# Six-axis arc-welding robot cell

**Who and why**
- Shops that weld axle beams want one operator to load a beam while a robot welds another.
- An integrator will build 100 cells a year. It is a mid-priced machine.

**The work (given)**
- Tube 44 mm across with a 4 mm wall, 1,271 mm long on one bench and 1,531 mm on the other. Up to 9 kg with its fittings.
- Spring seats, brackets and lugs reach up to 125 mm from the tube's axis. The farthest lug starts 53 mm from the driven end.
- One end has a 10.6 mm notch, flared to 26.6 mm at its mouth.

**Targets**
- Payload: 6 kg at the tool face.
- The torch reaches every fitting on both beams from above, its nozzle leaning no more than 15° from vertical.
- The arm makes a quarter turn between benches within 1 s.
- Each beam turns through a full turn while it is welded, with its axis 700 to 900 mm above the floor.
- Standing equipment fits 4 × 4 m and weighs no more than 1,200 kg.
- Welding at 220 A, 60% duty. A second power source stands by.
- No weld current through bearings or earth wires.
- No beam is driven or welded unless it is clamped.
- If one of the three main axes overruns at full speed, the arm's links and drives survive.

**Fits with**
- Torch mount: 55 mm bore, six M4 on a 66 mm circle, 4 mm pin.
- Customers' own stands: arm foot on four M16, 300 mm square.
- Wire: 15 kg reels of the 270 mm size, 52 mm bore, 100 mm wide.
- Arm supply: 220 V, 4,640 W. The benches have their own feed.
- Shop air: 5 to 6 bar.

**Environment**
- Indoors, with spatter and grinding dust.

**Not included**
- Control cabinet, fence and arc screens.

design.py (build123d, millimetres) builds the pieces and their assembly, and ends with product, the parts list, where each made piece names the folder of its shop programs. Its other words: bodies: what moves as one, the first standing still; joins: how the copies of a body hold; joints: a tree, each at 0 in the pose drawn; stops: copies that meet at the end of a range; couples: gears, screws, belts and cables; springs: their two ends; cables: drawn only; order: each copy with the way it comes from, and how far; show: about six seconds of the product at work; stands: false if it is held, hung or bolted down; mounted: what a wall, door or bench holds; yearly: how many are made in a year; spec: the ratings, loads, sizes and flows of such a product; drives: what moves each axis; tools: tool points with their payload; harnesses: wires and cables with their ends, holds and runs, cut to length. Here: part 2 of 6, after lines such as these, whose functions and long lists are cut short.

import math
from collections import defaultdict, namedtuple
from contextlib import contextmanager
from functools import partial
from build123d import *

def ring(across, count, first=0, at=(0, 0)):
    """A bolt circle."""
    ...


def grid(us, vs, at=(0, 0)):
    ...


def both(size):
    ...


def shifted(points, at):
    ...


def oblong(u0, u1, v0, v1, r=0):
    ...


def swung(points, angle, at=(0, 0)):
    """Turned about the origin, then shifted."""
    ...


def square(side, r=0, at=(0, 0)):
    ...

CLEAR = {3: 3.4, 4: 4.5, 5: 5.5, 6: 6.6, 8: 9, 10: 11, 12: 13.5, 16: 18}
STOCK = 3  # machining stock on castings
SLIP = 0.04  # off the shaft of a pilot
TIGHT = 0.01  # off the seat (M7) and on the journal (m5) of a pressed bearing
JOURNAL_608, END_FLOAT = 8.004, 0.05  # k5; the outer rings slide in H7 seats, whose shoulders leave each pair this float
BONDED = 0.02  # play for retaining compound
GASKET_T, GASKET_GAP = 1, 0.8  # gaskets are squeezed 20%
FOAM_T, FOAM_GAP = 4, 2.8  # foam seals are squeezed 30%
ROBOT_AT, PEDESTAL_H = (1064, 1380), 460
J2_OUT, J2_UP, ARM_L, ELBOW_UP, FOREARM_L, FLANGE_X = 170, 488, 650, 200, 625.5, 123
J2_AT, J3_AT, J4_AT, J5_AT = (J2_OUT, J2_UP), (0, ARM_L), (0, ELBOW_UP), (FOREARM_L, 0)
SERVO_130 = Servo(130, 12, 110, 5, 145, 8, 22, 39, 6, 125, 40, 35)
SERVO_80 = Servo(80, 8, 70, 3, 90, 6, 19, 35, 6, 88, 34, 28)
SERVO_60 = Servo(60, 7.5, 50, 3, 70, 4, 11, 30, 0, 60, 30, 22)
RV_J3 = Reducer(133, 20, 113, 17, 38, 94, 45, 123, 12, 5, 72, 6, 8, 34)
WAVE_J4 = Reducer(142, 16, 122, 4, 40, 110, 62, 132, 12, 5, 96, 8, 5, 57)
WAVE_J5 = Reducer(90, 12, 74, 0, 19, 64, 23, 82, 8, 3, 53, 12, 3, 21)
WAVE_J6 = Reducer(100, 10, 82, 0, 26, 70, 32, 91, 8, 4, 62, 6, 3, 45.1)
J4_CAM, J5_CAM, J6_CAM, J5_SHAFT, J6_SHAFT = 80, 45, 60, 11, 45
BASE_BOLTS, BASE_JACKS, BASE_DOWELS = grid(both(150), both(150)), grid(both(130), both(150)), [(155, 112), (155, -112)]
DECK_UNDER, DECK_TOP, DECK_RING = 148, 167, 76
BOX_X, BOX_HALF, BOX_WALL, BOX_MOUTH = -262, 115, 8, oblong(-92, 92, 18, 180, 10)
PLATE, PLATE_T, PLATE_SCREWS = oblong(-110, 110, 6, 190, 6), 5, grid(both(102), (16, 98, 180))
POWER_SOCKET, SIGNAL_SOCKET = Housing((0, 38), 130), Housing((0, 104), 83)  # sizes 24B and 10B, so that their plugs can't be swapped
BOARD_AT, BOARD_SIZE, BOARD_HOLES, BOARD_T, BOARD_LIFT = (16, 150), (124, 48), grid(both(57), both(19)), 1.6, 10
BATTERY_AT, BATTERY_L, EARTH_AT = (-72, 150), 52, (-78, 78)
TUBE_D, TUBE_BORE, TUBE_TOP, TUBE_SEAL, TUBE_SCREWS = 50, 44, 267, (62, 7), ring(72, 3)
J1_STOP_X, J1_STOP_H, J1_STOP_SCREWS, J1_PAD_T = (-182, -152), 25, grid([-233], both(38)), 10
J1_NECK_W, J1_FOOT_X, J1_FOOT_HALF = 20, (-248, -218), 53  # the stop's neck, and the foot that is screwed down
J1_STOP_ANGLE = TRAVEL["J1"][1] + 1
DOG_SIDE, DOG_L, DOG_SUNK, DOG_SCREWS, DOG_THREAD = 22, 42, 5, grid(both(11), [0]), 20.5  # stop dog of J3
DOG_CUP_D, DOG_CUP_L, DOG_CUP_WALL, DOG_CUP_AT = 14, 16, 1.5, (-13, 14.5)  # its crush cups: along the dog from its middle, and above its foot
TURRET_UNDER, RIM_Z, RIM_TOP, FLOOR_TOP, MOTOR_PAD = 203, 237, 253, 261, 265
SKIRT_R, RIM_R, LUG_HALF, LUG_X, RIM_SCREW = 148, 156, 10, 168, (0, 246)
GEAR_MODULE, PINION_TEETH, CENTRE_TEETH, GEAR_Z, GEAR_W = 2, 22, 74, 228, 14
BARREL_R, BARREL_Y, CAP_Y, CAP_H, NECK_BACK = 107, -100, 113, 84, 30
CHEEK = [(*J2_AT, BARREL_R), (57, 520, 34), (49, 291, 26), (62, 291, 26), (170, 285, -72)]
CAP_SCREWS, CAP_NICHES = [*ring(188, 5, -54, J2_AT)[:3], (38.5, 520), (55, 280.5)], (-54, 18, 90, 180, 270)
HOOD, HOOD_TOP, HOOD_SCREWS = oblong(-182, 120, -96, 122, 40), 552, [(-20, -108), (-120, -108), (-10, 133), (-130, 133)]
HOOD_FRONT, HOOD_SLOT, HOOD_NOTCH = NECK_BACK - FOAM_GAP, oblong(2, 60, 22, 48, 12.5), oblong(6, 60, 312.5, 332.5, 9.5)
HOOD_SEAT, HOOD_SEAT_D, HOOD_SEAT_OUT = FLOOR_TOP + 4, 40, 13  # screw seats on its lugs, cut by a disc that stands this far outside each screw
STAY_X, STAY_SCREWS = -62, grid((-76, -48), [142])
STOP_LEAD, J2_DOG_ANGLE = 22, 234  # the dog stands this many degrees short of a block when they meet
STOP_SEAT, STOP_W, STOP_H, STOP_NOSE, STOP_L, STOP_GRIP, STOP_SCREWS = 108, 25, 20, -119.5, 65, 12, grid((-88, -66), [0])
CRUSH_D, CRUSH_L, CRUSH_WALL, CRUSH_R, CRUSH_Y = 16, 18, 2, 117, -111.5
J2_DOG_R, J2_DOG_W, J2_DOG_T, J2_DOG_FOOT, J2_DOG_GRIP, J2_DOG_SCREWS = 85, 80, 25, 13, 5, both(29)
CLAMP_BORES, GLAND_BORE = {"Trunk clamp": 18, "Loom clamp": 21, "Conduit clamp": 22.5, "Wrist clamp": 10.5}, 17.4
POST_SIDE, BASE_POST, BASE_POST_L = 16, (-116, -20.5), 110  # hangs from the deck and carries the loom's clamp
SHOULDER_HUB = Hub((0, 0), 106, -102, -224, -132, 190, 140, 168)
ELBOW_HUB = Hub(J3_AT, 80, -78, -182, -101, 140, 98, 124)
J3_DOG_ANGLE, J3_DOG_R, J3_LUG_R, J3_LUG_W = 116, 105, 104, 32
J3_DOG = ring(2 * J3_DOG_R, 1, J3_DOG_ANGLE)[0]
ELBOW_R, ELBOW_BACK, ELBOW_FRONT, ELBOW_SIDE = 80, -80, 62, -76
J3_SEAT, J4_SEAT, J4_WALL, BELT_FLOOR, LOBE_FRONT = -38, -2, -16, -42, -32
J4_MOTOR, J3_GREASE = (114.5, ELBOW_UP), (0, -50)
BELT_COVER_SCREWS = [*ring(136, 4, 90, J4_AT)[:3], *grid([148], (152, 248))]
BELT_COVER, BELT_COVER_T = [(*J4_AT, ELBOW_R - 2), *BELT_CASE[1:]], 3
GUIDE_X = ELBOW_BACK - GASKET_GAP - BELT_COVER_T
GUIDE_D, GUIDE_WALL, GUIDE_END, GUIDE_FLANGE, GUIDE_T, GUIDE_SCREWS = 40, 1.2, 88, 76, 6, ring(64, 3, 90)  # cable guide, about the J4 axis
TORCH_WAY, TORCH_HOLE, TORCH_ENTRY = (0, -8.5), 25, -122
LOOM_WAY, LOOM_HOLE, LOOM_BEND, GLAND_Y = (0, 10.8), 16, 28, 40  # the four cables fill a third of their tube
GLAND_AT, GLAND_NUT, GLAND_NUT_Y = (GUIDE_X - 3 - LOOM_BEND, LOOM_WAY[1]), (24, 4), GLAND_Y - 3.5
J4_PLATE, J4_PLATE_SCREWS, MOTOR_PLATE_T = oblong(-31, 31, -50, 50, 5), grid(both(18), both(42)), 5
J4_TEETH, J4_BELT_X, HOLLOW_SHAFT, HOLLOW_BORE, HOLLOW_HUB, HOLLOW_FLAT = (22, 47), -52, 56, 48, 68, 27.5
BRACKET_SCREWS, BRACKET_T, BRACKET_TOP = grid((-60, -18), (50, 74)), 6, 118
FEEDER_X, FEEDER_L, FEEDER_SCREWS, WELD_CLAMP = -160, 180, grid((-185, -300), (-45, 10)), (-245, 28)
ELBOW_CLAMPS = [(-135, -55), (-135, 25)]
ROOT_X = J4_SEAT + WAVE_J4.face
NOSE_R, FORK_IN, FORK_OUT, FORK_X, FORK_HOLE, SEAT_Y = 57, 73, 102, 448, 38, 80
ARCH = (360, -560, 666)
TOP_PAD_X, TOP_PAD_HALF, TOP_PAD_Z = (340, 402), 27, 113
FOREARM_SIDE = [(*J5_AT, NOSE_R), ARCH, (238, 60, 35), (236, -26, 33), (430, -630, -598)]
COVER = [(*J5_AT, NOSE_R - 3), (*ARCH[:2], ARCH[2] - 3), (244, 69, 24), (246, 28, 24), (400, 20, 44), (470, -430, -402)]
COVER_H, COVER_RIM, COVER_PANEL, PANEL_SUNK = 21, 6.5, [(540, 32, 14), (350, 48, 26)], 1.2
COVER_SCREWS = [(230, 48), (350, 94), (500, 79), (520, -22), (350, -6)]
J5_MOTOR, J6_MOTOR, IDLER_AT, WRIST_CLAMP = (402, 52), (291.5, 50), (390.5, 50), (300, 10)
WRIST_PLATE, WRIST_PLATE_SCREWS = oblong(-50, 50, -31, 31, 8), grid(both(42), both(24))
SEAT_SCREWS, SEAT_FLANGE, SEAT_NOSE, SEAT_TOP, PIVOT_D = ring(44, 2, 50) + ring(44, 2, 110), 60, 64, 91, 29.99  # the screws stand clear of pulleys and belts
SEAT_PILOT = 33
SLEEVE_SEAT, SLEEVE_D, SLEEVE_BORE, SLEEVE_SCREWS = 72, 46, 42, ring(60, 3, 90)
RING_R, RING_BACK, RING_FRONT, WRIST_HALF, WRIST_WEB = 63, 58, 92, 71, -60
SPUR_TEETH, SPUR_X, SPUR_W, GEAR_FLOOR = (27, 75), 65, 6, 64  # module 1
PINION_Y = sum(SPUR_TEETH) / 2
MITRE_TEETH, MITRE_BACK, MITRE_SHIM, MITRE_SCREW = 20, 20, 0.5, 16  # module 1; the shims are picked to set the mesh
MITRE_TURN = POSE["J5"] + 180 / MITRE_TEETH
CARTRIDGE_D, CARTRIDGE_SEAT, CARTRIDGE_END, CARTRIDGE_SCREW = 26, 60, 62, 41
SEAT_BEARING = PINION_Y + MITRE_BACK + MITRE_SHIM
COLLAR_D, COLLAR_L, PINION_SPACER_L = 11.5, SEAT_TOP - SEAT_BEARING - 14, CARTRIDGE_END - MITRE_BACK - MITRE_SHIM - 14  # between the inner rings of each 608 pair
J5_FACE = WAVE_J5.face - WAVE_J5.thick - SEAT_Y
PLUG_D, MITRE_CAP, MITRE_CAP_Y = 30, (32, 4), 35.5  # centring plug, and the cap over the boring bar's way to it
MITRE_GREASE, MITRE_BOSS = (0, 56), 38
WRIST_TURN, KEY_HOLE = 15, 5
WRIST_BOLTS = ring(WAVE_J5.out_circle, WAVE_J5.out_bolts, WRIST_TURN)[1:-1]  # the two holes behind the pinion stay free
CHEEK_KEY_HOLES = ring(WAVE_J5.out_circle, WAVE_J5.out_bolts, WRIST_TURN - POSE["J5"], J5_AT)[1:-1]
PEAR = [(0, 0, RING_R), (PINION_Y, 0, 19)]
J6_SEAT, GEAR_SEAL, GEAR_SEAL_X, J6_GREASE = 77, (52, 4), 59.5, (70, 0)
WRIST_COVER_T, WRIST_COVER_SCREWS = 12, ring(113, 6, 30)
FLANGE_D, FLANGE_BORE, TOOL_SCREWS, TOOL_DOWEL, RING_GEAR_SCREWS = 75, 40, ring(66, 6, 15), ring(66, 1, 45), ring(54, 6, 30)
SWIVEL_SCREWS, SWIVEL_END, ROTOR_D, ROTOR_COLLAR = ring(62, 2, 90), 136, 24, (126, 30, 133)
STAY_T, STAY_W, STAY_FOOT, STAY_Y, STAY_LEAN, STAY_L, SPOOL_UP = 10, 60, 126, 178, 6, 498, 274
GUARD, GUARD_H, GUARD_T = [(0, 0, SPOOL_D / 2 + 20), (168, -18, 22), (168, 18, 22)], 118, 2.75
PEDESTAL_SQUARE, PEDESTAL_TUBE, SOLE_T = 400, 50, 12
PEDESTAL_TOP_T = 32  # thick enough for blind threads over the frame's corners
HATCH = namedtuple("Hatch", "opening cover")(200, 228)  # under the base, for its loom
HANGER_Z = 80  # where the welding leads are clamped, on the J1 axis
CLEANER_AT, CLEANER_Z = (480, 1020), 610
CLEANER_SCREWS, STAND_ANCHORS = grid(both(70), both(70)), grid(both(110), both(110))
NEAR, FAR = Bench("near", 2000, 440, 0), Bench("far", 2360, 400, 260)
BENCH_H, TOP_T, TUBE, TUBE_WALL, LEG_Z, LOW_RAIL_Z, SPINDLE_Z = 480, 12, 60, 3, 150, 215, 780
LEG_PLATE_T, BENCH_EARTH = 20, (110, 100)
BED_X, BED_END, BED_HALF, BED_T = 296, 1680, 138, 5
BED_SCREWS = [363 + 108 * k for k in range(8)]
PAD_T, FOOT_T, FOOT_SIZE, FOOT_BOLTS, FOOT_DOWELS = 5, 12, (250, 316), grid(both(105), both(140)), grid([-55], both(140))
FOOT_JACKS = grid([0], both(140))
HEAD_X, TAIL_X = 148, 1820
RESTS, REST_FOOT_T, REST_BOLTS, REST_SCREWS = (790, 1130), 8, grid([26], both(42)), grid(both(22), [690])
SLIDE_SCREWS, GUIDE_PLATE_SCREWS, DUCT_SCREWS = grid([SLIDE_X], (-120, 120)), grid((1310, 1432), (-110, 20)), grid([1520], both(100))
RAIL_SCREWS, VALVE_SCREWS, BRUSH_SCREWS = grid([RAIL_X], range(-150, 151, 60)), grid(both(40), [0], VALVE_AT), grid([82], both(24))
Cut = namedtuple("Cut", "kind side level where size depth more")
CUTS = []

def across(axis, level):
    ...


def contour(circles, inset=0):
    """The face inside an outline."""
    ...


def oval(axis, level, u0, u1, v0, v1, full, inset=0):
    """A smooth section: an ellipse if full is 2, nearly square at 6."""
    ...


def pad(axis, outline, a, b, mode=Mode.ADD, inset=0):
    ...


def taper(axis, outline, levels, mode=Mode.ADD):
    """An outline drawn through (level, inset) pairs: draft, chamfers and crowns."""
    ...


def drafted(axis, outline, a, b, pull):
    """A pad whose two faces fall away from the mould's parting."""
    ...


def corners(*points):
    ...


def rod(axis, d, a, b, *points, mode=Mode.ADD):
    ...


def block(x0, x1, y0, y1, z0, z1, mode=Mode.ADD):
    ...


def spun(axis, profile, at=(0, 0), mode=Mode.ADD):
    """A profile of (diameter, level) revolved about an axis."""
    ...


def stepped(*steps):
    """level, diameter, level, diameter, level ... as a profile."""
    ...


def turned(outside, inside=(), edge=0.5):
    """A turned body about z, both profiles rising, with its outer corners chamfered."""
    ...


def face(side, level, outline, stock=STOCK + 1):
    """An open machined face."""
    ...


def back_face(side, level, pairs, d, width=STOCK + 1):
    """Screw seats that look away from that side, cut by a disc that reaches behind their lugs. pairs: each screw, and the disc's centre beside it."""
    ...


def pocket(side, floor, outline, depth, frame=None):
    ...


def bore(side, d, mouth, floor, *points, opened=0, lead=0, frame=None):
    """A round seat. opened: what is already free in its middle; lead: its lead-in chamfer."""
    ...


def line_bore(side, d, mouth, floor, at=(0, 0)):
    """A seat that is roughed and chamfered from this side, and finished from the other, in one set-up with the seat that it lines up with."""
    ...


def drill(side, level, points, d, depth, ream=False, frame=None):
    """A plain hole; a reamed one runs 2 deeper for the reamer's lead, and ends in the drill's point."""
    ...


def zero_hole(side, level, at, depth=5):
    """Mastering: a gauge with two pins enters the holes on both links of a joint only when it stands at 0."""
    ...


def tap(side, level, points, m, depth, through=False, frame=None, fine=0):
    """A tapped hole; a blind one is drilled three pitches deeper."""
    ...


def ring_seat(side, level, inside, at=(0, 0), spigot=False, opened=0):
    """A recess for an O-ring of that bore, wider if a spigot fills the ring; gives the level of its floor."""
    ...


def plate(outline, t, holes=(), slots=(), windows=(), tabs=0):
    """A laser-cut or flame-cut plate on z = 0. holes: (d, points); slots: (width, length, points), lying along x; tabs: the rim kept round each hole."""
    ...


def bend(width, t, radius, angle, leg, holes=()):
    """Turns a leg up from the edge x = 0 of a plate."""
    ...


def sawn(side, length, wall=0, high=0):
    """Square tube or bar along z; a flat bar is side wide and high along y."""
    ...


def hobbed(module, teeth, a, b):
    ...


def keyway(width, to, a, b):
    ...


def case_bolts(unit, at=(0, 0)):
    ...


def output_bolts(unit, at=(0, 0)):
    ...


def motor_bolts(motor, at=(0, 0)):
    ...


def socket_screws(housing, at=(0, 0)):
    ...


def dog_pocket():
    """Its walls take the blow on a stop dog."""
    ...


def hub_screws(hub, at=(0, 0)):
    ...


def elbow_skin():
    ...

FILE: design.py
def elbow_room():
    with BuildPart() as room:
        spun("X", [(0, -125), *stepped(-125, 122, J4_WALL - 2, 80, J4_SEAT + 6, 140, 110), (0, 110)], J4_AT)
        pad("X", [(*J4_AT, 52), (132, 174, 16), (132, 226, 16)], -120, BELT_FLOOR)
        pad("X", [(-58, 92, 8), (-2, 92, 8), (30, 146, 8), (-58, 170, 8)], ELBOW_BACK + 12, J4_WALL - 6)
        pad("X", [(-57, 87, 8), (-5, 87, 8), (8, 109, 8), (-57, 124, 8)], ELBOW_BACK + 26, 42)
        pad("Y", swung(oblong(-40, 34, -14, 40, 6), J3_DOG_ANGLE, J3_DOG), -70, -42, Mode.SUBTRACT)  # boss under the stop dog
        spun("Y", [(0, -120), *stepped(-120, 130, J3_SEAT - STOCK, 105, J3_SEAT + 15), (0, J3_SEAT + 15)])
    return room.part


def make_elbow():
    with BuildPart() as elbow:
        add(elbow_skin())
        add(elbow_room(), mode=Mode.SUBTRACT)
        face("-X", ELBOW_BACK, oblong(-84, 162, -30, 284), 7)
        bore("-X", 110, J4_WALL - 3, J4_WALL, J4_AT, opened=76)
        tap("-X", ELBOW_BACK, BELT_COVER_SCREWS, 4, 9)
        tap("-X", ELBOW_BACK, BRACKET_SCREWS, 8, 16)
        bore("-X", 44, BELT_FLOOR - 1, LOBE_FRONT + 3, J4_MOTOR)
        face("+X", ELBOW_FRONT, square(2 * ELBOW_R + 4, at=J4_AT), 6)
        bore("+X", WAVE_J4.flange + 5, ELBOW_FRONT, 34, J4_AT, opened=134)
        bore("+X", WAVE_J4.out, J4_SEAT + 6, J4_SEAT, J4_AT, opened=76, lead=0.5)
        drill("+X", J4_SEAT, output_bolts(WAVE_J4, J4_AT), CLEAR[5], J4_SEAT - J4_WALL)
        pocket("+X", LOBE_FRONT, shifted(oblong(-32, 60, -75, 75, 11), J4_MOTOR), 5)
        tap("+X", LOBE_FRONT, shifted(J4_PLATE_SCREWS, J4_MOTOR), 4, 9)
        face("-Y", ELBOW_SIDE, oblong(-86, 82, -82, 240), 7)
        bore("-Y", RV_J3.flange + 5, ELBOW_SIDE, J3_SEAT, opened=100)
        bore("-Y", RV_J3.body, J3_SEAT, J3_SEAT + RV_J3.back + 1, lead=1)
        tap("-Y", J3_SEAT, case_bolts(RV_J3), 5, 12)
        pocket("-Y", ELBOW_SIDE + DOG_SUNK, swung(dog_pocket(), J3_DOG_ANGLE, J3_DOG), DOG_SUNK)
        tap("-Y", ELBOW_SIDE + DOG_SUNK, swung(DOG_SCREWS, J3_DOG_ANGLE, J3_DOG), 10, DOG_THREAD)
        pocket("+Y", 0, oblong(-95, 95, -95, 52, 11), STOCK + 1)
        bore("+Y", SERVO_80.pilot, ring_seat("+Y", 0, SERVO_80.pilot, spigot=True), -4, lead=0.3)
        bore("+Y", 40, -4, J3_SEAT + RV_J3.back)
        tap("+Y", 0, motor_bolts(SERVO_80), 6, 14)
        tap("+Y", 0, [J3_GREASE], 8, -J3_SEAT - RV_J3.back, through=True)  # grease out
        zero_hole("-X", ELBOW_BACK, (ELBOW_SIDE + 14, 20))
        zero_hole("+Z", ELBOW_UP + ELBOW_R + 2, (-6, 0))
    return elbow.part


def forearm_skin():
    edge = FORK_OUT + STOCK
    with BuildPart() as skin:
        taper("Y", FOREARM_SIDE, [(-edge, 3.4), (-90, 1.8), (0, 0), (90, 1.8), (edge, 3.4)])
        loft([oval("X", *row) for row in ((76, -70, 70, -70, 70, 2), (115, -64, 64, -62, 64, 2), (155, -70, 70, -57, 70, 2.4), (190, -85, 85, -54, 81, 3.2), (226, -95, 95, -52, 87, 4.5))])
        spun("X", [(0, ROOT_X - 4), *stepped(ROOT_X - 4, WAVE_J4.flange, ELBOW_FRONT + 3, 156, 80), (128, 94), (0, 94)])
        pad("Z", corners((0, -80), (ROOT_X - 2, -80), (ROOT_X - 3.6, 0), (ROOT_X - 2, 80), (0, 80)), -90, 90, Mode.SUBTRACT)  # draft
        taper("Y", oblong(*TOP_PAD_X, 96, TOP_PAD_Z, 5), [(-TOP_PAD_HALF, 0.6), (0, 0), (TOP_PAD_HALF, 0.6)])  # accessory pad
        for hand in (-1, 1):
            taper("Y", COVER, [(hand * (SEAT_Y + 1.5), COVER_RIM + 0.9), (hand * (edge + 1), COVER_RIM)], Mode.SUBTRACT)
            for at in COVER_SCREWS:
                spun("Y", [(0, hand * SEAT_Y), (14, hand * SEAT_Y), (12, hand * edge), (0, hand * edge)], at)
    return skin.part


def forearm_room():
    with BuildPart() as room:
        pad("Y", [(426, 84, 13), (*ARCH[:2], ARCH[2] - 6), (244, 61, 29), (240, -22, 29), (430, -630, -604), (430, -16, 9)], *both(FORK_IN))
        loft([oval("X", *row) for row in ((84, -54, 54, -54, 54, 2), (115, -57, 57, -55, 57, 2), (155, -62, 62, -50, 62, 2.3), (200, -68, 68, -46, 72, 3), (250, -68, 68, -42, 76, 3.4))])
        pad("Y", [(234, -33, 14), (322, -22, 11), (228, -10, 14)], *both(FORK_OUT - 8))
        taper("Z", oblong(TOP_PAD_X[0] + 2, TOP_PAD_X[1] - 2, *both(TOP_PAD_HALF - 2), 7), [(96, 0), (TOP_PAD_Z - 6, 4)])  # keeps the wall even under the accessory pad
        pad("Y", oblong(245, 345, 20, 80, 10), -140, -60)  # hand hole for the motors' plugs
        rod("X", SLEEVE_D - 2 * STOCK, 10, 100)
        rod("X", FORK_HOLE, 420, 470)  # way out for the torch cable
        pad("Z", oblong(FORK_X, 730, *both(FORK_IN), 24), -100, 140)  # the fork
        for hand, at in ((-1, J5_MOTOR), (1, J6_MOTOR)):
            pad("Y", shifted(oblong(-37, 33, -31.5, 31.5, 5), at), hand * 60, hand * 140)
    return room.part


def make_forearm():
    with BuildPart() as forearm:
        add(forearm_skin())
        add(forearm_room(), mode=Mode.SUBTRACT)
        for side, hand, motor in (("-Y", -1, J5_MOTOR), ("+Y", 1, J6_MOTOR)):
            face(side, hand * FORK_OUT, oblong(200, 686, -62, 108))
            pocket(side, hand * SEAT_Y, shifted(oblong(-52, 52, -32, 32, 8.5), motor), 2)
            for pair in (shifted(WRIST_PLATE_SCREWS[:2], motor), shifted(WRIST_PLATE_SCREWS[2:], motor)):
                tap(side, hand * SEAT_Y, pair, 4, SEAT_Y - FORK_IN + 2, through=pair[0][0] < FORK_X - 10)
            tap(side, hand * FORK_OUT, COVER_SCREWS, 4, 10)
        bore("-Y", WAVE_J5.flange + 2, -SEAT_Y - 2, -SEAT_Y, J5_AT)
        bore("-Y", WAVE_J5.body, -SEAT_Y, 1 - FORK_IN, J5_AT, lead=0.5)
        tap("-Y", -SEAT_Y, case_bolts(WAVE_J5, J5_AT), 3, SEAT_Y - FORK_IN, through=True)
        bore("+Y", SEAT_FLANGE + 4, SEAT_Y + 2, SEAT_Y, J5_AT, IDLER_AT)
        line_bore("+Y", SEAT_PILOT, SEAT_Y, FORK_IN - 1, J5_AT)  # finished through the reducer's seat
        bore("+Y", SEAT_PILOT + 3, SEAT_Y, FORK_IN - 1, IDLER_AT, lead=0.5)
        tap("+Y", SEAT_Y, shifted(SEAT_SCREWS, J5_AT) + shifted(SEAT_SCREWS, IDLER_AT), 4, SEAT_Y - FORK_IN, through=True)
        drill("+Y", SEAT_Y, CHEEK_KEY_HOLES, KEY_HOLE, SEAT_Y - FORK_IN + 1)  # a long key reaches the wrist's bolts; the bearing seat covers the holes
        bore("-Y", 12, -SEAT_Y - 2, -SEAT_Y, WRIST_CLAMP)
        drill("-Y", -SEAT_Y, [WRIST_CLAMP], CLEAR[6], SEAT_Y - FORK_IN + 1)
        face("-X", ROOT_X, square(WAVE_J4.flange + 2))
        bore("-X", WAVE_J4.body, ROOT_X, ROOT_X + WAVE_J4.back + 1, opened=36, lead=0.5)
        bore("-X", SLEEVE_D + 28, ROOT_X + WAVE_J4.back + 1, SLEEVE_SEAT, opened=36)
        bore("-X", SLEEVE_D, SLEEVE_SEAT, 85, opened=36, lead=0.5)
        tap("-X", ROOT_X, case_bolts(WAVE_J4), 5, 11)
        tap("-X", SLEEVE_SEAT, SLEEVE_SCREWS, 3, 7)
        zero_hole("+Z", 78, (72, 0))
        zero_hole("-Z", 1 - NOSE_R, (FOREARM_L, -FORK_IN - 4.5))
    return forearm.part


def forearm_cover_skin(hand):
    with BuildPart() as skin:
        taper("Y", COVER, [(-2 * hand, 0), (13 * hand, 0.6), (18 * hand, 3.5), (COVER_H * hand, 11)])
        taper("Y", COVER_PANEL, [((COVER_H - PANEL_SUNK) * hand, 3), ((COVER_H + PANEL_SUNK) * hand, -3)], Mode.SUBTRACT)
    return skin.part


def forearm_cover_room(hand):
    with BuildPart() as room:
        taper("Y", COVER, [(-20 * hand, 4.7), (-2 * hand, 4), (12 * hand, 4.7), (15 * hand, 6.5), ((COVER_H - 4) * hand, 12)])
        taper("Y", COVER_PANEL, [((COVER_H - 4 - PANEL_SUNK) * hand, 2), ((COVER_H - 4 + PANEL_SUNK) * hand, -4)], Mode.SUBTRACT)
        rod("Y", 13, -20 * hand, COVER_H * hand, *COVER_SCREWS, mode=Mode.SUBTRACT)
    return room.part


def make_forearm_cover(hand):
    outward, inward = ("+Y", "-Y")[::hand]
    with BuildPart() as cover:
        add(forearm_cover_skin(hand))
        add(forearm_cover_room(hand), mode=Mode.SUBTRACT)
        face(inward, 0, oblong(214, 682, -56, 105), 3)
        bore(outward, 8, (COVER_H + 1) * hand, 12 * hand, *COVER_SCREWS)
        drill(inward, 0, COVER_SCREWS, CLEAR[4], 12)
    return cover.part


def make_left_forearm_cover():
    return make_forearm_cover(1)


def make_right_forearm_cover():
    return make_forearm_cover(-1)


def wrist_skin():
    with BuildPart() as skin:
        drafted("X", PEAR, RING_BACK - 2, RING_FRONT + STOCK, "Z")
        loft([oval("X", *row) for row in ((-4, 37, 70, -25, 25, 3.5), (30, 33.5, 69.5, -23, 23, 3), (62, 28, 69.3, -26, 26, 2.2))])  # case of the pinion shaft
        spun("Y", [(0, 33), (40, 35), (64, 48), (64, WRIST_HALF + 1.6), (0, WRIST_HALF + 3.6)])
        spun("Z", [(0, -MITRE_BOSS - 2), (16, -MITRE_BOSS - 2), (20, 0), (16, MITRE_BOSS + 2), (0, MITRE_BOSS + 2)], MITRE_GREASE)  # bosses for the mitres' grease plugs
        drafted("Y", [(0, 0, 42), (76, 0, 14)], -WRIST_HALF - 2.5, WRIST_WEB + 2.5, "Z")
        loft([oval("X", *row) for row in ((36, -69, -59, -24, 24, 3), (50, -69, -53, -21, 21, 3), (64, -68, -44, -18, 18, 3))])
    return skin.part


def make_wrist():
    with BuildPart() as wrist:
        add(wrist_skin())
        face("+X", RING_FRONT, oblong(-74, 72, -64, 64))
        bore("+X", 22.5, RING_FRONT, -12, (PINION_Y, 0))
        bore("+X", SPUR_TEETH[0] + 3.5, RING_FRONT, CARTRIDGE_SEAT, (PINION_Y, 0), opened=22)
        bore("+X", CARTRIDGE_D, CARTRIDGE_SEAT, MITRE_BACK, (PINION_Y, 0), opened=22, lead=0.3)
        bore("+X", WAVE_J6.flange + SLIP, RING_FRONT, J6_SEAT, lead=0.5)
        bore("+X", SPUR_TEETH[1] + 5, J6_SEAT, GEAR_FLOOR)
        bore("+X", GEAR_SEAL[0], GEAR_FLOOR, GEAR_SEAL_X, lead=0.5)
        bore("+X", J6_SHAFT + 2, GEAR_SEAL_X, RING_BACK - 1)
        tap("+X", RING_FRONT, WRIST_COVER_SCREWS, 4, 10)
        tap("+X", J6_SEAT, case_bolts(WAVE_J6), 4, 11)
        tap("+X", GEAR_FLOOR, SWIVEL_SCREWS, 3, GEAR_FLOOR - RING_BACK, through=True)
        pocket("-X", RING_BACK, oblong(-38, 26, -38, 38, 10.5), STOCK)
        face("+Y", WRIST_HALF, square(66))
        drill("+Y", WRIST_HALF, WRIST_BOLTS, KEY_HOLE, 40)  # for a long key
        bore("+Y", 42 - TIGHT, WRIST_HALF, SEAT_NOSE, lead=0.5)
        bore("+Y", 36, SEAT_NOSE, SEAT_NOSE - 1)
        bore("+Y", MITRE_CAP[0] + 2, SEAT_NOSE - 1, MITRE_CAP_Y + MITRE_CAP[1])
        bore("+Y", MITRE_CAP[0], MITRE_CAP_Y + MITRE_CAP[1], MITRE_CAP_Y, lead=0.3)
        bore("+Y", PLUG_D + 0.5, MITRE_CAP_Y, MITRE_CAP_Y - 4)
        face("-Y", -WRIST_HALF, oblong(-43, 93, -43, 43))
        bore("-Y", WAVE_J5.out + 1, -WRIST_HALF, J5_FACE)
        line_bore("-Y", PLUG_D, J5_FACE, WRIST_WEB + STOCK)  # finished through the bearing's seat
        drill("-Y", J5_FACE, WRIST_BOLTS, CLEAR[3], 12)
        pocket("+Z", -44, oblong(-56, 41, WRIST_WEB, WRIST_WEB + 23, 10.5), 88)
        bore("+Z", 10, 26, 20, (CARTRIDGE_SCREW, PINION_Y))
        drill("+Z", 20, [(CARTRIDGE_SCREW, PINION_Y)], CLEAR[5], 9)
        for side, hand in (("-Z", -1), ("+Z", 1)):  # spur gears and mitres each take grease from below, and let it out on top
            bore(side, 14, hand * (RING_R + 1), hand * (RING_R - 2), J6_GREASE)
            bore(side, 18, hand * (MITRE_BOSS + 3), hand * MITRE_BOSS, MITRE_GREASE)
            tap(side, hand * (RING_R - 2), [J6_GREASE], 8, 22, through=True)
            tap(side, hand * MITRE_BOSS, [MITRE_GREASE], 8, 9)
            drill(side, hand * MITRE_BOSS, [MITRE_GREASE], 4, MITRE_BOSS - 12)
        zero_hole("-Z", -42, (0, (WRIST_WEB - WRIST_HALF) / 2))
    return wrist.part


# ======== Covers
def cap_niches():
    return [[(*at, 5.5), (*ring(60, 1, angle, at)[0], 8)] for at, angle in zip(CAP_SCREWS, CAP_NICHES)]


def shoulder_cap_skin():
    with BuildPart() as skin:
        taper("Y", CHEEK, [(-2, 7), (50, 9), (68, 15), (CAP_H, 23)])
        for niche in cap_niches():
            taper("Y", niche, [(10, 0), (CAP_H + 1, -2)], Mode.SUBTRACT)
    return skin.part


def shoulder_cap_room():
    with BuildPart() as room:
        taper("Y", CHEEK, [(-30, 14), (-2, 13), (49, 14), (66, 19), (CAP_H - 4, 25.5)])
        for niche in cap_niches():
            taper("Y", niche, [(-31, -3), (CAP_H, -6)], Mode.SUBTRACT)
    return room.part


def make_shoulder_cap():
    with BuildPart() as cap:
        add(shoulder_cap_skin())
        add(shoulder_cap_room(), mode=Mode.SUBTRACT)
        face("-Y", 0, oblong(22, 272, 270, 590), 3)
        drill("-Y", 0, CAP_SCREWS, CLEAR[5], 10)
        bore("+Y", 10, 10, 8, *CAP_SCREWS)
    return cap.part


def turret_hood_skin():
    with BuildPart() as skin:
        taper("Z", HOOD, [(FLOOR_TOP - 2, 0), (HOOD_TOP - 40, 4.6), (HOOD_TOP - 12, 12), (HOOD_TOP, 26)])
        for x, y in HOOD_SCREWS:
            taper("Z", [(x, y, 7), (x, 0.84 * y, 10)], [(FLOOR_TOP - 2, 0), (HOOD_SEAT + 2, 0.3)])
        block(HOOD_FRONT, 130, -120, 140, FLOOR_TOP - 3, HOOD_TOP + 1, Mode.SUBTRACT)
    return skin.part


def turret_hood_room():
    with BuildPart() as room:
        taper("Z", HOOD, [(FLOOR_TOP - 50, 5), (FLOOR_TOP - 2, 4), (HOOD_TOP - 42, 11), (HOOD_TOP - 17, 18.5), (HOOD_TOP - 9, 28)])  # the wall thickens by a tenth or more at each step toward the riser
        pad("Y", HOOD_NOTCH, -100, -80)  # for the arm's loom
        taper("Z", HOOD_SLOT, [(HOOD_TOP - 10, 0), (HOOD_TOP + 15, 1)])  # for the weld leads
    return room.part


def make_turret_hood():
    """Covers the J1 motor and the loom"""
    with BuildPart() as hood:
        add(turret_hood_skin())
        add(turret_hood_room(), mode=Mode.SUBTRACT)
        face("-Z", FLOOR_TOP, oblong(-190, NECK_BACK, -116, 141), 3)
        back_face("-Z", HOOD_SEAT, [((x, y), (x, y + math.copysign(HOOD_SEAT_OUT, y))) for x, y in HOOD_SCREWS], HOOD_SEAT_D)
        drill("-Z", FLOOR_TOP, HOOD_SCREWS, CLEAR[5], HOOD_SEAT - FLOOR_TOP)
    return hood.part


def make_hood_seal():
    """Closes the hood's front edge against the turret"""
    with BuildPart() as seal:
        plate(corners((-96, FLOOR_TOP), (122, FLOOR_TOP), (117.5, HOOD_TOP - 40), (110, HOOD_TOP - 12), (96, HOOD_TOP), (-70, HOOD_TOP), (-84, HOOD_TOP - 12), (-91.5, HOOD_TOP - 40)), FOAM_T,
              windows=[corners((-88, FLOOR_TOP - 1), (106, FLOOR_TOP - 1), (106, HOOD_TOP - 30), (92, HOOD_TOP - 10), (-68, HOOD_TOP - 10), (-82, HOOD_TOP - 36))])
    return seal.part


def make_cap_gasket():
    with BuildPart() as gasket:
        plate([(x, z, r - 7) for x, z, r in CHEEK], GASKET_T, [(CLEAR[5], CAP_SCREWS)], windows=[[(x, z, r - 13) for x, z, r in CHEEK]], tabs=4)
    return gasket.part


def make_hub_cover(hub, t=2, *holes):
    with BuildPart() as cover:
        plate([(0, 0, hub.cover / 2)], t, [(CLEAR[4], hub_screws(hub)), *holes])
    return cover.part


def make_shoulder_hub_cover():
    return make_hub_cover(SHOULDER_HUB)


def make_elbow_hub_cover():
    return make_hub_cover(ELBOW_HUB)


def make_shoulder_hub_gasket():
    return make_hub_cover(SHOULDER_HUB, GASKET_T, (SHOULDER_HUB.opening, [(0, 0)]))


def make_elbow_hub_gasket():
    return make_hub_cover(ELBOW_HUB, GASKET_T, (ELBOW_HUB.opening, [(0, 0)]))


def make_belt_cover():
    with BuildPart() as cover:
        plate(BELT_COVER, BELT_COVER_T, [(CLEAR[4], BELT_COVER_SCREWS), (SLEEVE_D + 2, [J4_AT])])
        tap("-Z", 0, shifted(GUIDE_SCREWS, J4_AT), 4, BELT_COVER_T, through=True)
    return cover.part


def make_belt_gasket():
    """The rim of its hole wipes the bore sleeve."""
    with BuildPart() as gasket:
        plate(BELT_COVER, GASKET_T, [(CLEAR[4], BELT_COVER_SCREWS + shifted(GUIDE_SCREWS, J4_AT)), (SLEEVE_D - 0.4, [J4_AT])])
    return gasket.part


def make_forearm_gasket():
    with BuildPart() as gasket:
        plate(COVER, GASKET_T, [(CLEAR[4], COVER_SCREWS)], windows=[[(x, z, r - 6) for x, z, r in COVER]], tabs=3.5)
    return gasket.part


def make_connector_gasket():
    with BuildPart() as gasket:
        plate(PLATE, GASKET_T, [(CLEAR[5], PLATE_SCREWS)], windows=[BOX_MOUTH])
    return gasket.part

def make_connector_plate():
    """Zinc plated, so that it bonds the sockets, the earth lug and the encoder screens."""
    sockets = (POWER_SOCKET, SIGNAL_SOCKET)
    with BuildPart() as panel:
        plate(PLATE, PLATE_T, [(CLEAR[5], PLATE_SCREWS), (20.5, [BATTERY_AT])], windows=[shifted(oblong(*both(socket.screws / 2 - 11.5), -17.5, 17.5, 2), socket.at) for socket in sockets])
        drill("+Z", PLATE_T, shifted(BOARD_HOLES, BOARD_AT), CLEAR[3], PLATE_T)
        tap("+Z", PLATE_T, [*(at for socket in sockets for at in socket_screws(socket, socket.at)), EARTH_AT], 4, PLATE_T, through=True)
    return panel.part


def make_encoder_board():
    with BuildPart() as board:
        pad("Z", oblong(*both(BOARD_SIZE[0] / 2), *both(BOARD_SIZE[1] / 2)), 0, BOARD_T)
        rod("Z", 3.2, 0, BOARD_T, *BOARD_HOLES, mode=Mode.SUBTRACT)
    return board.part


# ======== Inside the joints
def make_cable_tube():
    with BuildPart() as tube:
        turned(stepped(-5, 86, 0, TUBE_D + 2 - SLIP, 14, TUBE_D, TUBE_TOP - DECK_UNDER), stepped(-5, TUBE_BORE, TUBE_TOP - DECK_UNDER), 1)
        drill("-Z", -5, TUBE_SCREWS, CLEAR[5], 5)
    return tube.part


def make_base_loom_post():
    with BuildPart() as post:
        sawn(POST_SIDE, BASE_POST_L)
        tap("-Z", 0, [(0, 0)], 6, 14)
        tap("+Z", BASE_POST_L, [(0, 0)], 6, 16)
    return post.part


def make_j1_pinion():
    """Keyed to the motor shaft and locked by a set screw in its hub."""
    with BuildPart() as pinion:
        turned(stepped(0, GEAR_MODULE * (PINION_TEETH + 2), GEAR_W + 2, 38, 30), stepped(0, SERVO_130.shaft, 30))
        hobbed(GEAR_MODULE, PINION_TEETH, 0, GEAR_W + 2)
        keyway(SERVO_130.key, 13.8, 0, 30)
        tap("+Y", 19, [(0, 23)], 5, 9, through=True)
    return pinion.part


def make_motor_plate(outline, screws):
    """Slots let the motor move to tension its belt."""
    with BuildPart() as mount:
        plate(outline, MOTOR_PLATE_T, [(SERVO_60.pilot + 0.3, [(0, 0)])], [(CLEAR[4], 7.5, screws)])
        tap("+Z", MOTOR_PLATE_T, motor_bolts(SERVO_60), 4, MOTOR_PLATE_T, through=True)
    return mount.part


def make_j4_motor_plate():
    return make_motor_plate(J4_PLATE, J4_PLATE_SCREWS)


def make_wrist_motor_plate():
    return make_motor_plate(WRIST_PLATE, WRIST_PLATE_SCREWS)


def pulley_d(teeth, pitch):
    """Over the teeth of an HTD pulley."""
    return round(teeth * pitch / math.pi - {3: 0.76, 5: 1.14}[pitch], 2)


def make_hollow_pulley():
    tip = pulley_d(J4_TEETH[1], 5)
    with BuildPart() as pulley:
        turned(stepped(-7, tip, 7, HOLLOW_HUB, 42), stepped(-7, HOLLOW_BORE, 24, HOLLOW_SHAFT, 42))
        with BuildSketch(Plane.XY.offset(-7)):
            with PolarLocations(tip / 2 + 1.3, J4_TEETH[1]):
                SlotOverall(7, 3.2)  # HTD 5M groove
        extrude(amount=14, mode=Mode.SUBTRACT)
        CUTS.append(Cut("grooves", "-Z", -7, J4_TEETH[1], 3.2, 14, {"root": tip / 2 - 2.2}))
        tap("+X", HOLLOW_HUB / 2, [(0, 33)], 5, 7.5, through=True)
        tap("+Y", HOLLOW_HUB / 2, [(0, 33)], 5, 7.5, through=True)
    return pulley.part


def make_bore_sleeve():
    """Keeps the cables off the fast hollow shaft of J4; both mouths are belled."""
    end = SLEEVE_SEAT - ELBOW_BACK + 4
    bell = [(SLEEVE_BORE + 2.4, 0), (SLEEVE_BORE + 1, 2), (SLEEVE_BORE, 7)]
    with BuildPart() as sleeve:
        turned(stepped(-12, SLEEVE_D - 0.1, 0, SLEEVE_D + 24, 3, SLEEVE_D, end), [*((d, z - 12) for d, z in bell), *((d, end - z) for d, z in bell[::-1])])
        drill("-Z", 0, SLEEVE_SCREWS, CLEAR[3], 3)
    return sleeve.part


def make_cable_guide():
    """Closes the rear mouth of J4 and stands still inside the turning bore sleeve. The wrist's loom comes in by a gland and has a tube of its own,
    apart from the torch cable, which comes in by a grommet."""
    inside, loom, bend_x, (flats, nut_t) = GUIDE_D - 2 * GUIDE_WALL, LOOM_HOLE - 0.2, GLAND_AT[0] + LOOM_BEND, GLAND_NUT
    elbow = lambda d, mode: revolve(across("X", bend_x) * contour([(*LOOM_WAY, d / 2)]), Axis((bend_x, LOOM_BEND, 0), (0, 0, -1)), 90, mode=mode)
    with BuildPart() as guide:
        spun("X", [(0, GUIDE_X - GUIDE_T), *stepped(GUIDE_X - GUIDE_T, GUIDE_FLANGE, GUIDE_X, SLEEVE_D + 3, GUIDE_X - 1.5, GUIDE_D, GUIDE_END - 0.5), (GUIDE_D - 0.8, GUIDE_END),
                   (inside + 0.7, GUIDE_END - 0.5), (inside, GUIDE_END - 4), (inside, GUIDE_X), (0, GUIDE_X)])
        rod("X", loom + 2 * GUIDE_WALL, GUIDE_X - 2, GUIDE_END - 1, LOOM_WAY)
        rod("X", TORCH_HOLE + 6, TORCH_ENTRY, bend_x, TORCH_WAY)
        elbow(LOOM_HOLE + 5, Mode.ADD)
        pad("Y", square(flats + 9, 8, GLAND_AT), LOOM_BEND - 6, GLAND_Y)
        pad("Z", corners((bend_x, 0), (bend_x, 34), (GLAND_AT[0], 34), (GLAND_AT[0] + 8, 8)), LOOM_WAY[1] - 2, LOOM_WAY[1] + 2)  # rib
        elbow(LOOM_HOLE, Mode.SUBTRACT)
        spun("X", [(0, bend_x), (LOOM_HOLE, bend_x), *stepped(GUIDE_X - 1, loom, GUIDE_END - 5), (loom + 0.8, GUIDE_END), (0, GUIDE_END)], LOOM_WAY, Mode.SUBTRACT)
        spun("X", [(0, TORCH_ENTRY), *stepped(TORCH_ENTRY, TORCH_HOLE, TORCH_ENTRY + 10, TORCH_HOLE - 5, GUIDE_X), (0, GUIDE_X)], TORCH_WAY, Mode.SUBTRACT)
        rod("X", CLEAR[4], GUIDE_X - GUIDE_T, GUIDE_X, *GUIDE_SCREWS, mode=Mode.SUBTRACT)
        spun("Y", [(0, LOOM_BEND - 1), (LOOM_HOLE + 1, LOOM_BEND - 1), *stepped(LOOM_BEND + 2, 20.4, GLAND_Y), (0, GLAND_Y)], GLAND_AT, Mode.SUBTRACT)
        slot = [(x, z + flats * (z > 0), r) for x, z, r in swung(hexagon(flats + 0.4), 30)]
        pad("Y", shifted(slot, GLAND_AT), GLAND_NUT_Y - nut_t - 0.4, GLAND_NUT_Y, Mode.SUBTRACT)  # the gland's nut drops in
    return guide.part


def make_bearing_seat():
    """Carries two 608 bearings. On the J5 axis its nose is the wrist's left pivot, on which the bearing floats; as the idler it shifts 1 each way to tension its belt."""
    nose, top = SEAT_NOSE - SEAT_Y, SEAT_TOP - SEAT_Y
    low = SEAT_BEARING - SEAT_Y
    with BuildPart() as housing:
        turned(stepped(nose, PIVOT_D, low, SEAT_PILOT - SLIP, 0, SEAT_FLANGE, 6, 30, top), stepped(nose, 24, low, 22, low + 7, 19, top - 7 - END_FLOAT, 22, top), 0.4)
        for x, z in SEAT_SCREWS:
            pocket("+Z", -0.5, shifted(oblong(-3.2, 3.2, -2.25, 2.25, 2.2), (x, -z)), 6.5)
        drill("+X", PIVOT_D / 2, [(0, PINION_Y + MITRE_SCREW - SEAT_Y)], 3, 4, frame=Rot(0, 0, MITRE_TURN))  # a key reaches the mitre's screw; the pivot bearing covers the hole
    return housing.part


def shaft_flat(a, b):
    """For a set screw, on an 8 mm shaft."""
    pocket("+X", 3.5, oblong(-9, 9, a, b, 2.6), 1)


def make_idler_shaft():
    """A bearing is pressed against each side of its collar."""
    with BuildPart() as shaft:
        turned(stepped(-1, JOURNAL_608, 7, COLLAR_D, 7 + COLLAR_L, JOURNAL_608, 45), edge=0.4)
        shaft_flat(23, 43)
    return shaft.part


def make_j6_input_shaft():
    with BuildPart() as shaft:
        turned(stepped(-11, JOURNAL_608, 7, COLLAR_D, 7 + COLLAR_L, JOURNAL_608, 44), edge=0.4)
        shaft_flat(-14, -1.5)
        shaft_flat(35, 42)
    return shaft.part


def make_spacer(inside, outside, length, edge=0.5):
    with BuildPart() as spacer:
        turned(stepped(0, outside, length), stepped(0, inside, length), edge)
    return spacer.part


def make_pulley_spacer():
    return make_spacer(8.1, 12, 12, 0)


def make_pinion_spacer():
    return make_spacer(8.1, COLLAR_D, PINION_SPACER_L, 0)


def make_centring_plug():
    """Pressed into the wrist's right cheek from inside; its nose pilots the wrist in the bore of the J5 reducer's output."""
    cheek = WRIST_WEB - J5_FACE
    with BuildPart() as plug:
        turned(stepped(-2, PLUG_D + 4, 0, PLUG_D + 0.05, cheek - 0.5, WAVE_J5.bore - 0.02, cheek + 3.5))
    return plug.part


def make_j6_pinion():
    with BuildPart() as pinion:
        turned(stepped(10, JOURNAL_608, CARTRIDGE_END, 12, SPUR_X - 1, SPUR_TEETH[0] + 2, SPUR_X + SPUR_W + 1), edge=0.3)
        hobbed(1, SPUR_TEETH[0], SPUR_X - 1, SPUR_X + SPUR_W + 1)
        shaft_flat(7, 19)
    return pinion.part


def make_pinion_cartridge():
    """Holds the pinion's two 608 bearings on shoulders; it slides into the wrist up to its collar, and a cross screw locks it."""
    start = MITRE_BACK + MITRE_SHIM
    with BuildPart() as cartridge:
        turned(stepped(start, CARTRIDGE_D - 0.02, CARTRIDGE_SEAT, CARTRIDGE_D + 4, CARTRIDGE_END),
               stepped(start, 22, start + 7 + END_FLOAT, 19, start + 8, 13, CARTRIDGE_END - 8, 19, CARTRIDGE_END - 7, 22 + BONDED, CARTRIDGE_END), 0.3)
        tap("+Y", CARTRIDGE_D / 2, [(0, CARTRIDGE_SCREW)], 5, 7.5, through=True)
    return cartridge.part


def make_ring_gear():
    """Piloted on the hollow input shaft of the J6 reducer and screwed to its collar."""
    with BuildPart() as gear:
        turned(stepped(0, SPUR_TEETH[1] + 2, SPUR_W), stepped(0, J6_SHAFT + 0.03, SPUR_W), 0.3)
        hobbed(1, SPUR_TEETH[1], 0, SPUR_W)
        drill("-Z", 0, RING_GEAR_SCREWS, CLEAR[3], SPUR_W)
        bore("-Z", 6, 0, 3.2, *RING_GEAR_SCREWS)
    return gear.part


def make_tool_flange():
    """Tool face of hollow-wrist welding arms: 55 spigot, 45 H7 recess, six M4, 10 deep, and a 4 H7 pin hole."""
    back = J6_SEAT + WAVE_J6.face - FLANGE_X
    with BuildPart() as flange:
        turned(stepped(back - 2, FLANGE_D, 0, 55 - SLIP, 3), stepped(back - 2, WAVE_J6.out, back, FLANGE_BORE, -3, 45, 3))
        tap("+Z", 0, TOOL_SCREWS, 4, 10)
        drill("+Z", 0, TOOL_DOWEL, 4, 6, ream=True)
        drill("+Z", 0, output_bolts(WAVE_J6), CLEAR[3], -back)
        bore("+Z", 6, 0, -4, *output_bolts(WAVE_J6))
    return flange.part


def make_wrist_cover():
    """Closes the J6 gear case round the reducer."""
    with BuildPart() as cover:
        plate(PEAR, WRIST_COVER_T, [(WAVE_J6.body + 0.6, [(0, 0)])])
        drill("+Z", WRIST_COVER_T, WRIST_COVER_SCREWS, CLEAR[4], WRIST_COVER_T)
        bore("+Z", 8, WRIST_COVER_T, WRIST_COVER_T - 5, *WRIST_COVER_SCREWS)
        zero_hole("+Z", WRIST_COVER_T, (-55, 0), WRIST_COVER_T)  # the gauge's other end sits on the tool's dowel
    return cover.part


def make_wrist_gasket():
    """The rim of its hole grips the reducer's case."""
    with BuildPart() as gasket:
        plate(PEAR, GASKET_T, [(WAVE_J6.body - 0.4, [(0, 0)]), (CLEAR[4], WRIST_COVER_SCREWS)])
    return gasket.part


# ======== Hard stops. They lie 1 degree past the controller's limits, hold the drives' peak torque and stop the arm from full speed.
# Buffers, crush cups and the J1 stop are renewed after a crash.
def make_stop_block():
    """Sunk in a boss of the turret; z runs from its nose along the J2 axis."""
    holes = [(0, y - STOP_NOSE) for y, _ in STOP_SCREWS]
    with BuildPart() as stop:
        sawn(STOP_W, STOP_L, high=STOP_H)
        bore("+Y", 17, STOP_H / 2, STOP_GRIP - STOP_H / 2, *holes)
        drill("+Y", STOP_GRIP - STOP_H / 2, holes, CLEAR[10], STOP_GRIP)
    return stop.part


def dog_flanks():
    """Frame, side and level of each flank of the J2 dog, and the place of its crush cup."""
    return [(Rot(0, 0, -hand * STOP_LEAD), side, -hand * (STOP_W / 2 + CRUSH_L), (CRUSH_R, SHOULDER_HUB.inner - CRUSH_Y)) for side, hand in (("+X", 1), ("-X", -1))]


def make_j2_dog():
    """About the J2 axis, y outward. Its foot is sunk in the arm's hub, and each flank lies parallel to the block that it meets."""
    half, top, screws_at = J2_DOG_W / 2, J2_DOG_R + J2_DOG_FOOT, grid(J2_DOG_SCREWS, [J2_DOG_T / 2])
    flank = -STOP_W / 2 - CRUSH_L
    right = corners((half + 1, J2_DOG_R - 1), (half + 1, top), (20, top), *swung([(flank + 5, STOP_SEAT, -5), (flank - 2, STOP_SEAT + STOP_H - 2, 2)], -STOP_LEAD))
    with BuildPart() as dog:
        plate([*right, *((-x, y, r) for x, y, r in right[::-1])], J2_DOG_T)
        face("-Y", J2_DOG_R, oblong(*both(half + 2), -1, J2_DOG_T + 1), 1)
        for hand in (-1, 1):
            pocket("-Y", top + 0.5, oblong(*sorted((hand * half, hand * (half + 16))), -7, J2_DOG_T + 7, 6.5), J2_DOG_FOOT + 0.5)
        bore("+Y", 17, top, J2_DOG_R + J2_DOG_GRIP, *screws_at)
        drill("+Y", J2_DOG_R + J2_DOG_GRIP, screws_at, CLEAR[10], J2_DOG_GRIP)
        for frame, side, level, at in dog_flanks():
            tap(side, level, [at], 4, 7.5, frame=frame)
    return dog.part


def make_crush_cup(d=CRUSH_D, length=CRUSH_L, wall=CRUSH_WALL):
    """That of J2 stands 20 kN, more than peak torque and gravity give. In a crash its wall folds at about 30 kN, and takes 300 J in 10 mm."""
    with BuildPart() as cup:
        turned(stepped(0, d, length), edge=0.3)
        bore("+Z", d - 2 * wall, length, wall)
        drill("+Z", wall, [(0, 0)], CLEAR[4], wall)
    return cup.part


def make_j3_crush_cup():
    """Stands peak torque and gravity, and folds in a crash before lug, dog or reducer come to harm."""
    return make_crush_cup(DOG_CUP_D, DOG_CUP_L, DOG_CUP_WALL)


def make_j1_stop():
    """Its head's flanks lie parallel to the turret's lug as that arrives. In a crash its neck bends, and spares lug, screws and reducer"""
    lean = math.radians(180 - J1_STOP_ANGLE)
    flank = [(x, -x * math.tan(lean) - (LUG_HALF + J1_PAD_T) / math.cos(lean)) for x in J1_STOP_X]
    back, root = J1_FOOT_X
    left = corners((back + 6, J1_FOOT_HALF - 6, 6), (root - 6, J1_FOOT_HALF - 6, 6), (root + 8, J1_NECK_W / 2 + 8, -8), (J1_STOP_X[0] - 8, J1_NECK_W / 2 + 8, -8), *flank)
    with BuildPart() as stop:
        plate([*((x, -y, r) for x, y, r in left), *left[::-1]], J1_STOP_H)
        drill("+Z", J1_STOP_H, J1_STOP_SCREWS, 12.5, J1_STOP_H)
    return stop.part


def make_stop_dog():
    with BuildPart() as dog:
        sawn(DOG_SIDE, DOG_L)
        drill("+X", DOG_SIDE / 2, swung(DOG_SCREWS, 90, (0, DOG_L / 2)), CLEAR[10], DOG_SIDE)
        along, up = DOG_CUP_AT
        tap("+Y", DOG_SIDE / 2, [(up - DOG_SIDE / 2, DOG_L / 2 - along)], 4, DOG_SIDE, through=True)  # for the crush cups
    return dog.part


def make_j1_buffer():
    with BuildPart() as buffer:
        plate(oblong(*both(13), *both(11), 2), J1_PAD_T)
    return buffer.part


# ======== Mounts for the welding gear
def make_feeder_bracket():
    """x runs forward to the bend and z downward: the leg hangs on the elbow's back."""
    bend_x = ELBOW_BACK - BRACKET_T - 8
    flat = lambda points: [(x - bend_x, -y) for x, y in points]
    with BuildPart() as bracket:
        plate(corners((-220, -61, 15), (0, -76), (0, 76), (-220, 61, 15)), BRACKET_T, [(CLEAR[6], flat(FEEDER_SCREWS))])
        bend(152, BRACKET_T, 8, 90, corners((0, -76), (58, -66, 10), (58, 66, 10), (0, 76)), [(CLEAR[8], [(BRACKET_TOP - BRACKET_T - 8 - z, -y) for y, z in BRACKET_SCREWS])])
        tap("-Z", 0, flat(ELBOW_CLAMPS + [WELD_CLAMP]), 6, BRACKET_T, through=True)
    return bracket.part


def make_spool_stay():
    """x runs outward from the turret to the bend."""
    half = STAY_W / 2
    with BuildPart() as stay:
        plate(corners((STAY_FOOT - STAY_Y + 5, 5 - half, 5), (0, -half), (0, half), (STAY_FOOT - STAY_Y + 5, half - 5, 5)), STAY_T, [(CLEAR[8], [(y - STAY_Y, STAY_X - x) for x, y in STAY_SCREWS])])
        bend(STAY_W, STAY_T, 12, 90 - STAY_LEAN, corners((0, -half), (STAY_L - 10, 10 - half, 10), (STAY_L - 10, half - 10, 10), (0, half)),
             [(CLEAR[8], [(SPOOL_UP - 22, 0), (SPOOL_UP + 22, 0), (STAY_L - 16, 0)])])
    return stay.part


def make_conduit_arm():
    with BuildPart() as arm:
        sawn(22, 100)
        tap("-Z", 0, [(0, 0)], 8, 16)
        tap("+X", 11, [(0, 74)], 12, 22, through=True)
    return arm.part


def guard_pan(wall, depth=GUARD_H):
    with BuildPart() as pan:
        taper("Z", GUARD, [(wall, 7 + wall), (depth, 7 + wall - (depth - wall) * math.tan(math.radians(3)))])
        fillet(pan.edges().group_by(Axis.Z)[0], 9 - wall)
    return pan.part


def make_spool_guard():
    """A pan round the spool, open to the front; x is up."""
    with BuildPart() as guard:
        add(guard_pan(0))
        add(guard_pan(GUARD_T), mode=Mode.SUBTRACT)
        block(-200, 200, 45, 200, 0, GUARD_H, Mode.SUBTRACT)
        drill("+X", 200, [(0, 74)], 20, 20)  # way out for the wire
        drill("-Z", 0, grid(both(22), [0]), CLEAR[8], GUARD_T)
    return guard.part


# ======== Pedestal and cleaner stand
def make_tube(side, length, wall=TUBE_WALL):
    with BuildPart() as tube:
        sawn(side, length, wall)
        drill("-Y", -side / 2, [(0, length / 2)], 4, wall)  # vent for welding
    return tube.part


def make_pedestal_leg():
    return make_tube(PEDESTAL_TUBE, PEDESTAL_H - PEDESTAL_TOP_T - SOLE_T, 4)


def make_pedestal_rail():
    return make_tube(PEDESTAL_TUBE, PEDESTAL_SQUARE - 2 * PEDESTAL_TUBE, 4)


def make_pedestal_sole():
    with BuildPart() as sole:
        plate(oblong(-40, 80, -40, 80, 10), SOLE_T, [(CLEAR[16], [(52, 52)])])
    return sole.part


def make_pedestal_top():
    """The base's threads lie over the frame's inside corners, so they are blind, and cut from above."""
    with BuildPart() as top:
        plate(square(PEDESTAL_SQUARE, 8), PEDESTAL_TOP_T + STOCK, [(HATCH.opening, [(0, 0)])])
        tap("-Z", 0, hub_screws(HATCH), 4, 8)
        face("+Z", PEDESTAL_TOP_T, square(PEDESTAL_SQUARE + 4), STOCK)
        tap("+Z", PEDESTAL_TOP_T, BASE_BOLTS, 16, 20)
        drill("+Z", PEDESTAL_TOP_T, BASE_DOWELS, 10, 12, ream=True)
    return top.part


def make_lead_hanger():
    """Reaches from the rear rail to the J1 axis"""
    root = PEDESTAL_TUBE - PEDESTAL_SQUARE / 2
    with BuildPart() as hanger:
        plate(corners((root, 120), (-40, HANGER_Z - 10, 4), (10, HANGER_Z - 10, 4), (10, HANGER_Z + 14, 4), (root, 150)), 8)
        tap("+Z", 8, [(-clamp_eye(CLAMP_BORES["Loom clamp"])[0], HANGER_Z)], 6, 8, through=True)
    return hanger.part


def make_hatch_cover():
    return make_hub_cover(HATCH, 2, (FORK_HOLE, [(0, 0)]))


def make_hatch_gasket():
    return make_hub_cover(HATCH, GASKET_T, (HATCH.opening, [(0, 0)]))


def make_stand_sole():
    with BuildPart() as sole:
        plate(square(280, 15), SOLE_T, [(CLEAR[16], STAND_ANCHORS)])
    return sole.part


def make_stand_post():
    return make_tube(80, CLEANER_Z - SOLE_T - TOP_T, 4)


def make_stand_top():
    with BuildPart() as top:
        plate(oblong(-190, 110, -100, 100, 10), TOP_T, [(CLEAR[8], CLEANER_SCREWS)])
    return top.part


# ======== Benches
def make_bench_leg():
    return make_tube(TUBE, BENCH_H - TOP_T - LEG_Z)


def make_bench_post():
    return make_tube(TUBE, BENCH_H - TOP_T - 2 * TUBE - LOW_RAIL_Z)


def make_near_long_rail():
    return make_tube(TUBE, NEAR.length - 2 * TUBE)


def make_far_long_rail():
    return make_tube(TUBE, FAR.length - 2 * TUBE)


def make_near_cross_rail():
    return make_tube(TUBE, NEAR.width - 2 * TUBE)


def make_far_cross_rail():
    return make_tube(TUBE, FAR.width - 2 * TUBE)


def make_leg_plate():
    with BuildPart() as sole:
        plate(square(80, 18), LEG_PLATE_T)
        tap("+Z", LEG_PLATE_T, [(0, 0)], 20, LEG_PLATE_T, through=True)
    return sole.part


def bed_screws(bench):
    return grid(BED_SCREWS + [BED_END - 40 + bench.tail], both(BED_HALF - 20))


def earth_points(bench):
    return [BENCH_EARTH, (bench.length - BENCH_EARTH[0], BENCH_EARTH[1])][: 1 + (bench is FAR)]


def under_screws(bench):
    """Of the valve unit and the earth leads, which go in from below."""
    return shifted(VALVE_SCREWS, (bench.tail, 0)) + earth_points(bench)


def fixture_holes(bench):
    """Thread and places of the screws that pass through the bed plate."""
    rests = [p for x in (RESTS[0], RESTS[1] + bench.tail) for p in shifted(REST_BOLTS, (x, 0))]
    return [(8, rests), (6, bed_screws(bench) + shifted(SLIDE_SCREWS + GUIDE_PLATE_SCREWS + DUCT_SCREWS, (bench.tail, 0)))]


def make_bench_top(bench):
    with BuildPart() as top:
        plate(oblong(0, bench.length, *both(bench.width / 2), 6), TOP_T)
        tap("+Z", TOP_T, shifted(FOOT_BOLTS, (HEAD_X, 0)) + shifted(FOOT_BOLTS, (TAIL_X + bench.tail, 0)), 10, TOP_T, through=True)
        drill("+Z", TOP_T, shifted(FOOT_DOWELS, (HEAD_X, 0)) + shifted(FOOT_DOWELS, (TAIL_X + bench.tail, 0)), 8, TOP_T, ream=True)
        for m, points in fixture_holes(bench):
            tap("+Z", TOP_T, points, m, TOP_T, through=True)
        tap("-Z", 0, under_screws(bench), 6, TOP_T, through=True)
    return top.part


def make_near_bench_top():
    return make_bench_top(NEAR)


def make_far_bench_top():
    return make_bench_top(FAR)


def make_bed_plate(bench):
    with BuildPart() as bed:
        plate(oblong(BED_X, BED_END + bench.tail, *both(BED_HALF), 4), BED_T, [(CLEAR[m], points) for m, points in fixture_holes(bench)])
    return bed.part


def make_near_bed_plate():
    return make_bed_plate(NEAR)


def make_far_bed_plate():
    return make_bed_plate(FAR)


def make_shim_pad():
    """Welded to the bench top; both pads of a bench are then faced in one set-up."""
    outline = oblong(*both(FOOT_SIZE[0] / 2 + 4), *both(FOOT_SIZE[1] / 2 + 4), 4)
    with BuildPart() as shim:
        plate(outline, PAD_T + STOCK, [(CLEAR[12], FOOT_BOLTS)])
        face("+Z", PAD_T, outline, STOCK)
        drill("+Z", PAD_T, FOOT_DOWELS, 8, PAD_T, ream=True)
    return shim.part


def make_foot_plate():
    """Its sole is faced after welding; the dowels are reamed through into the bench once both stocks are in line."""
    outline = oblong(*both(FOOT_SIZE[0] / 2), *both(FOOT_SIZE[1] / 2), 4)
    with BuildPart() as foot:
        plate(outline, FOOT_T + STOCK, [(CLEAR[12], FOOT_BOLTS)])
        tap("+Z", FOOT_T + STOCK, FOOT_JACKS, 10, FOOT_T + STOCK, through=True)
        face("-Z", STOCK, outline, STOCK)
        drill("+Z", FOOT_T + STOCK, FOOT_DOWELS, 8, FOOT_T, ream=True)
    return foot.part
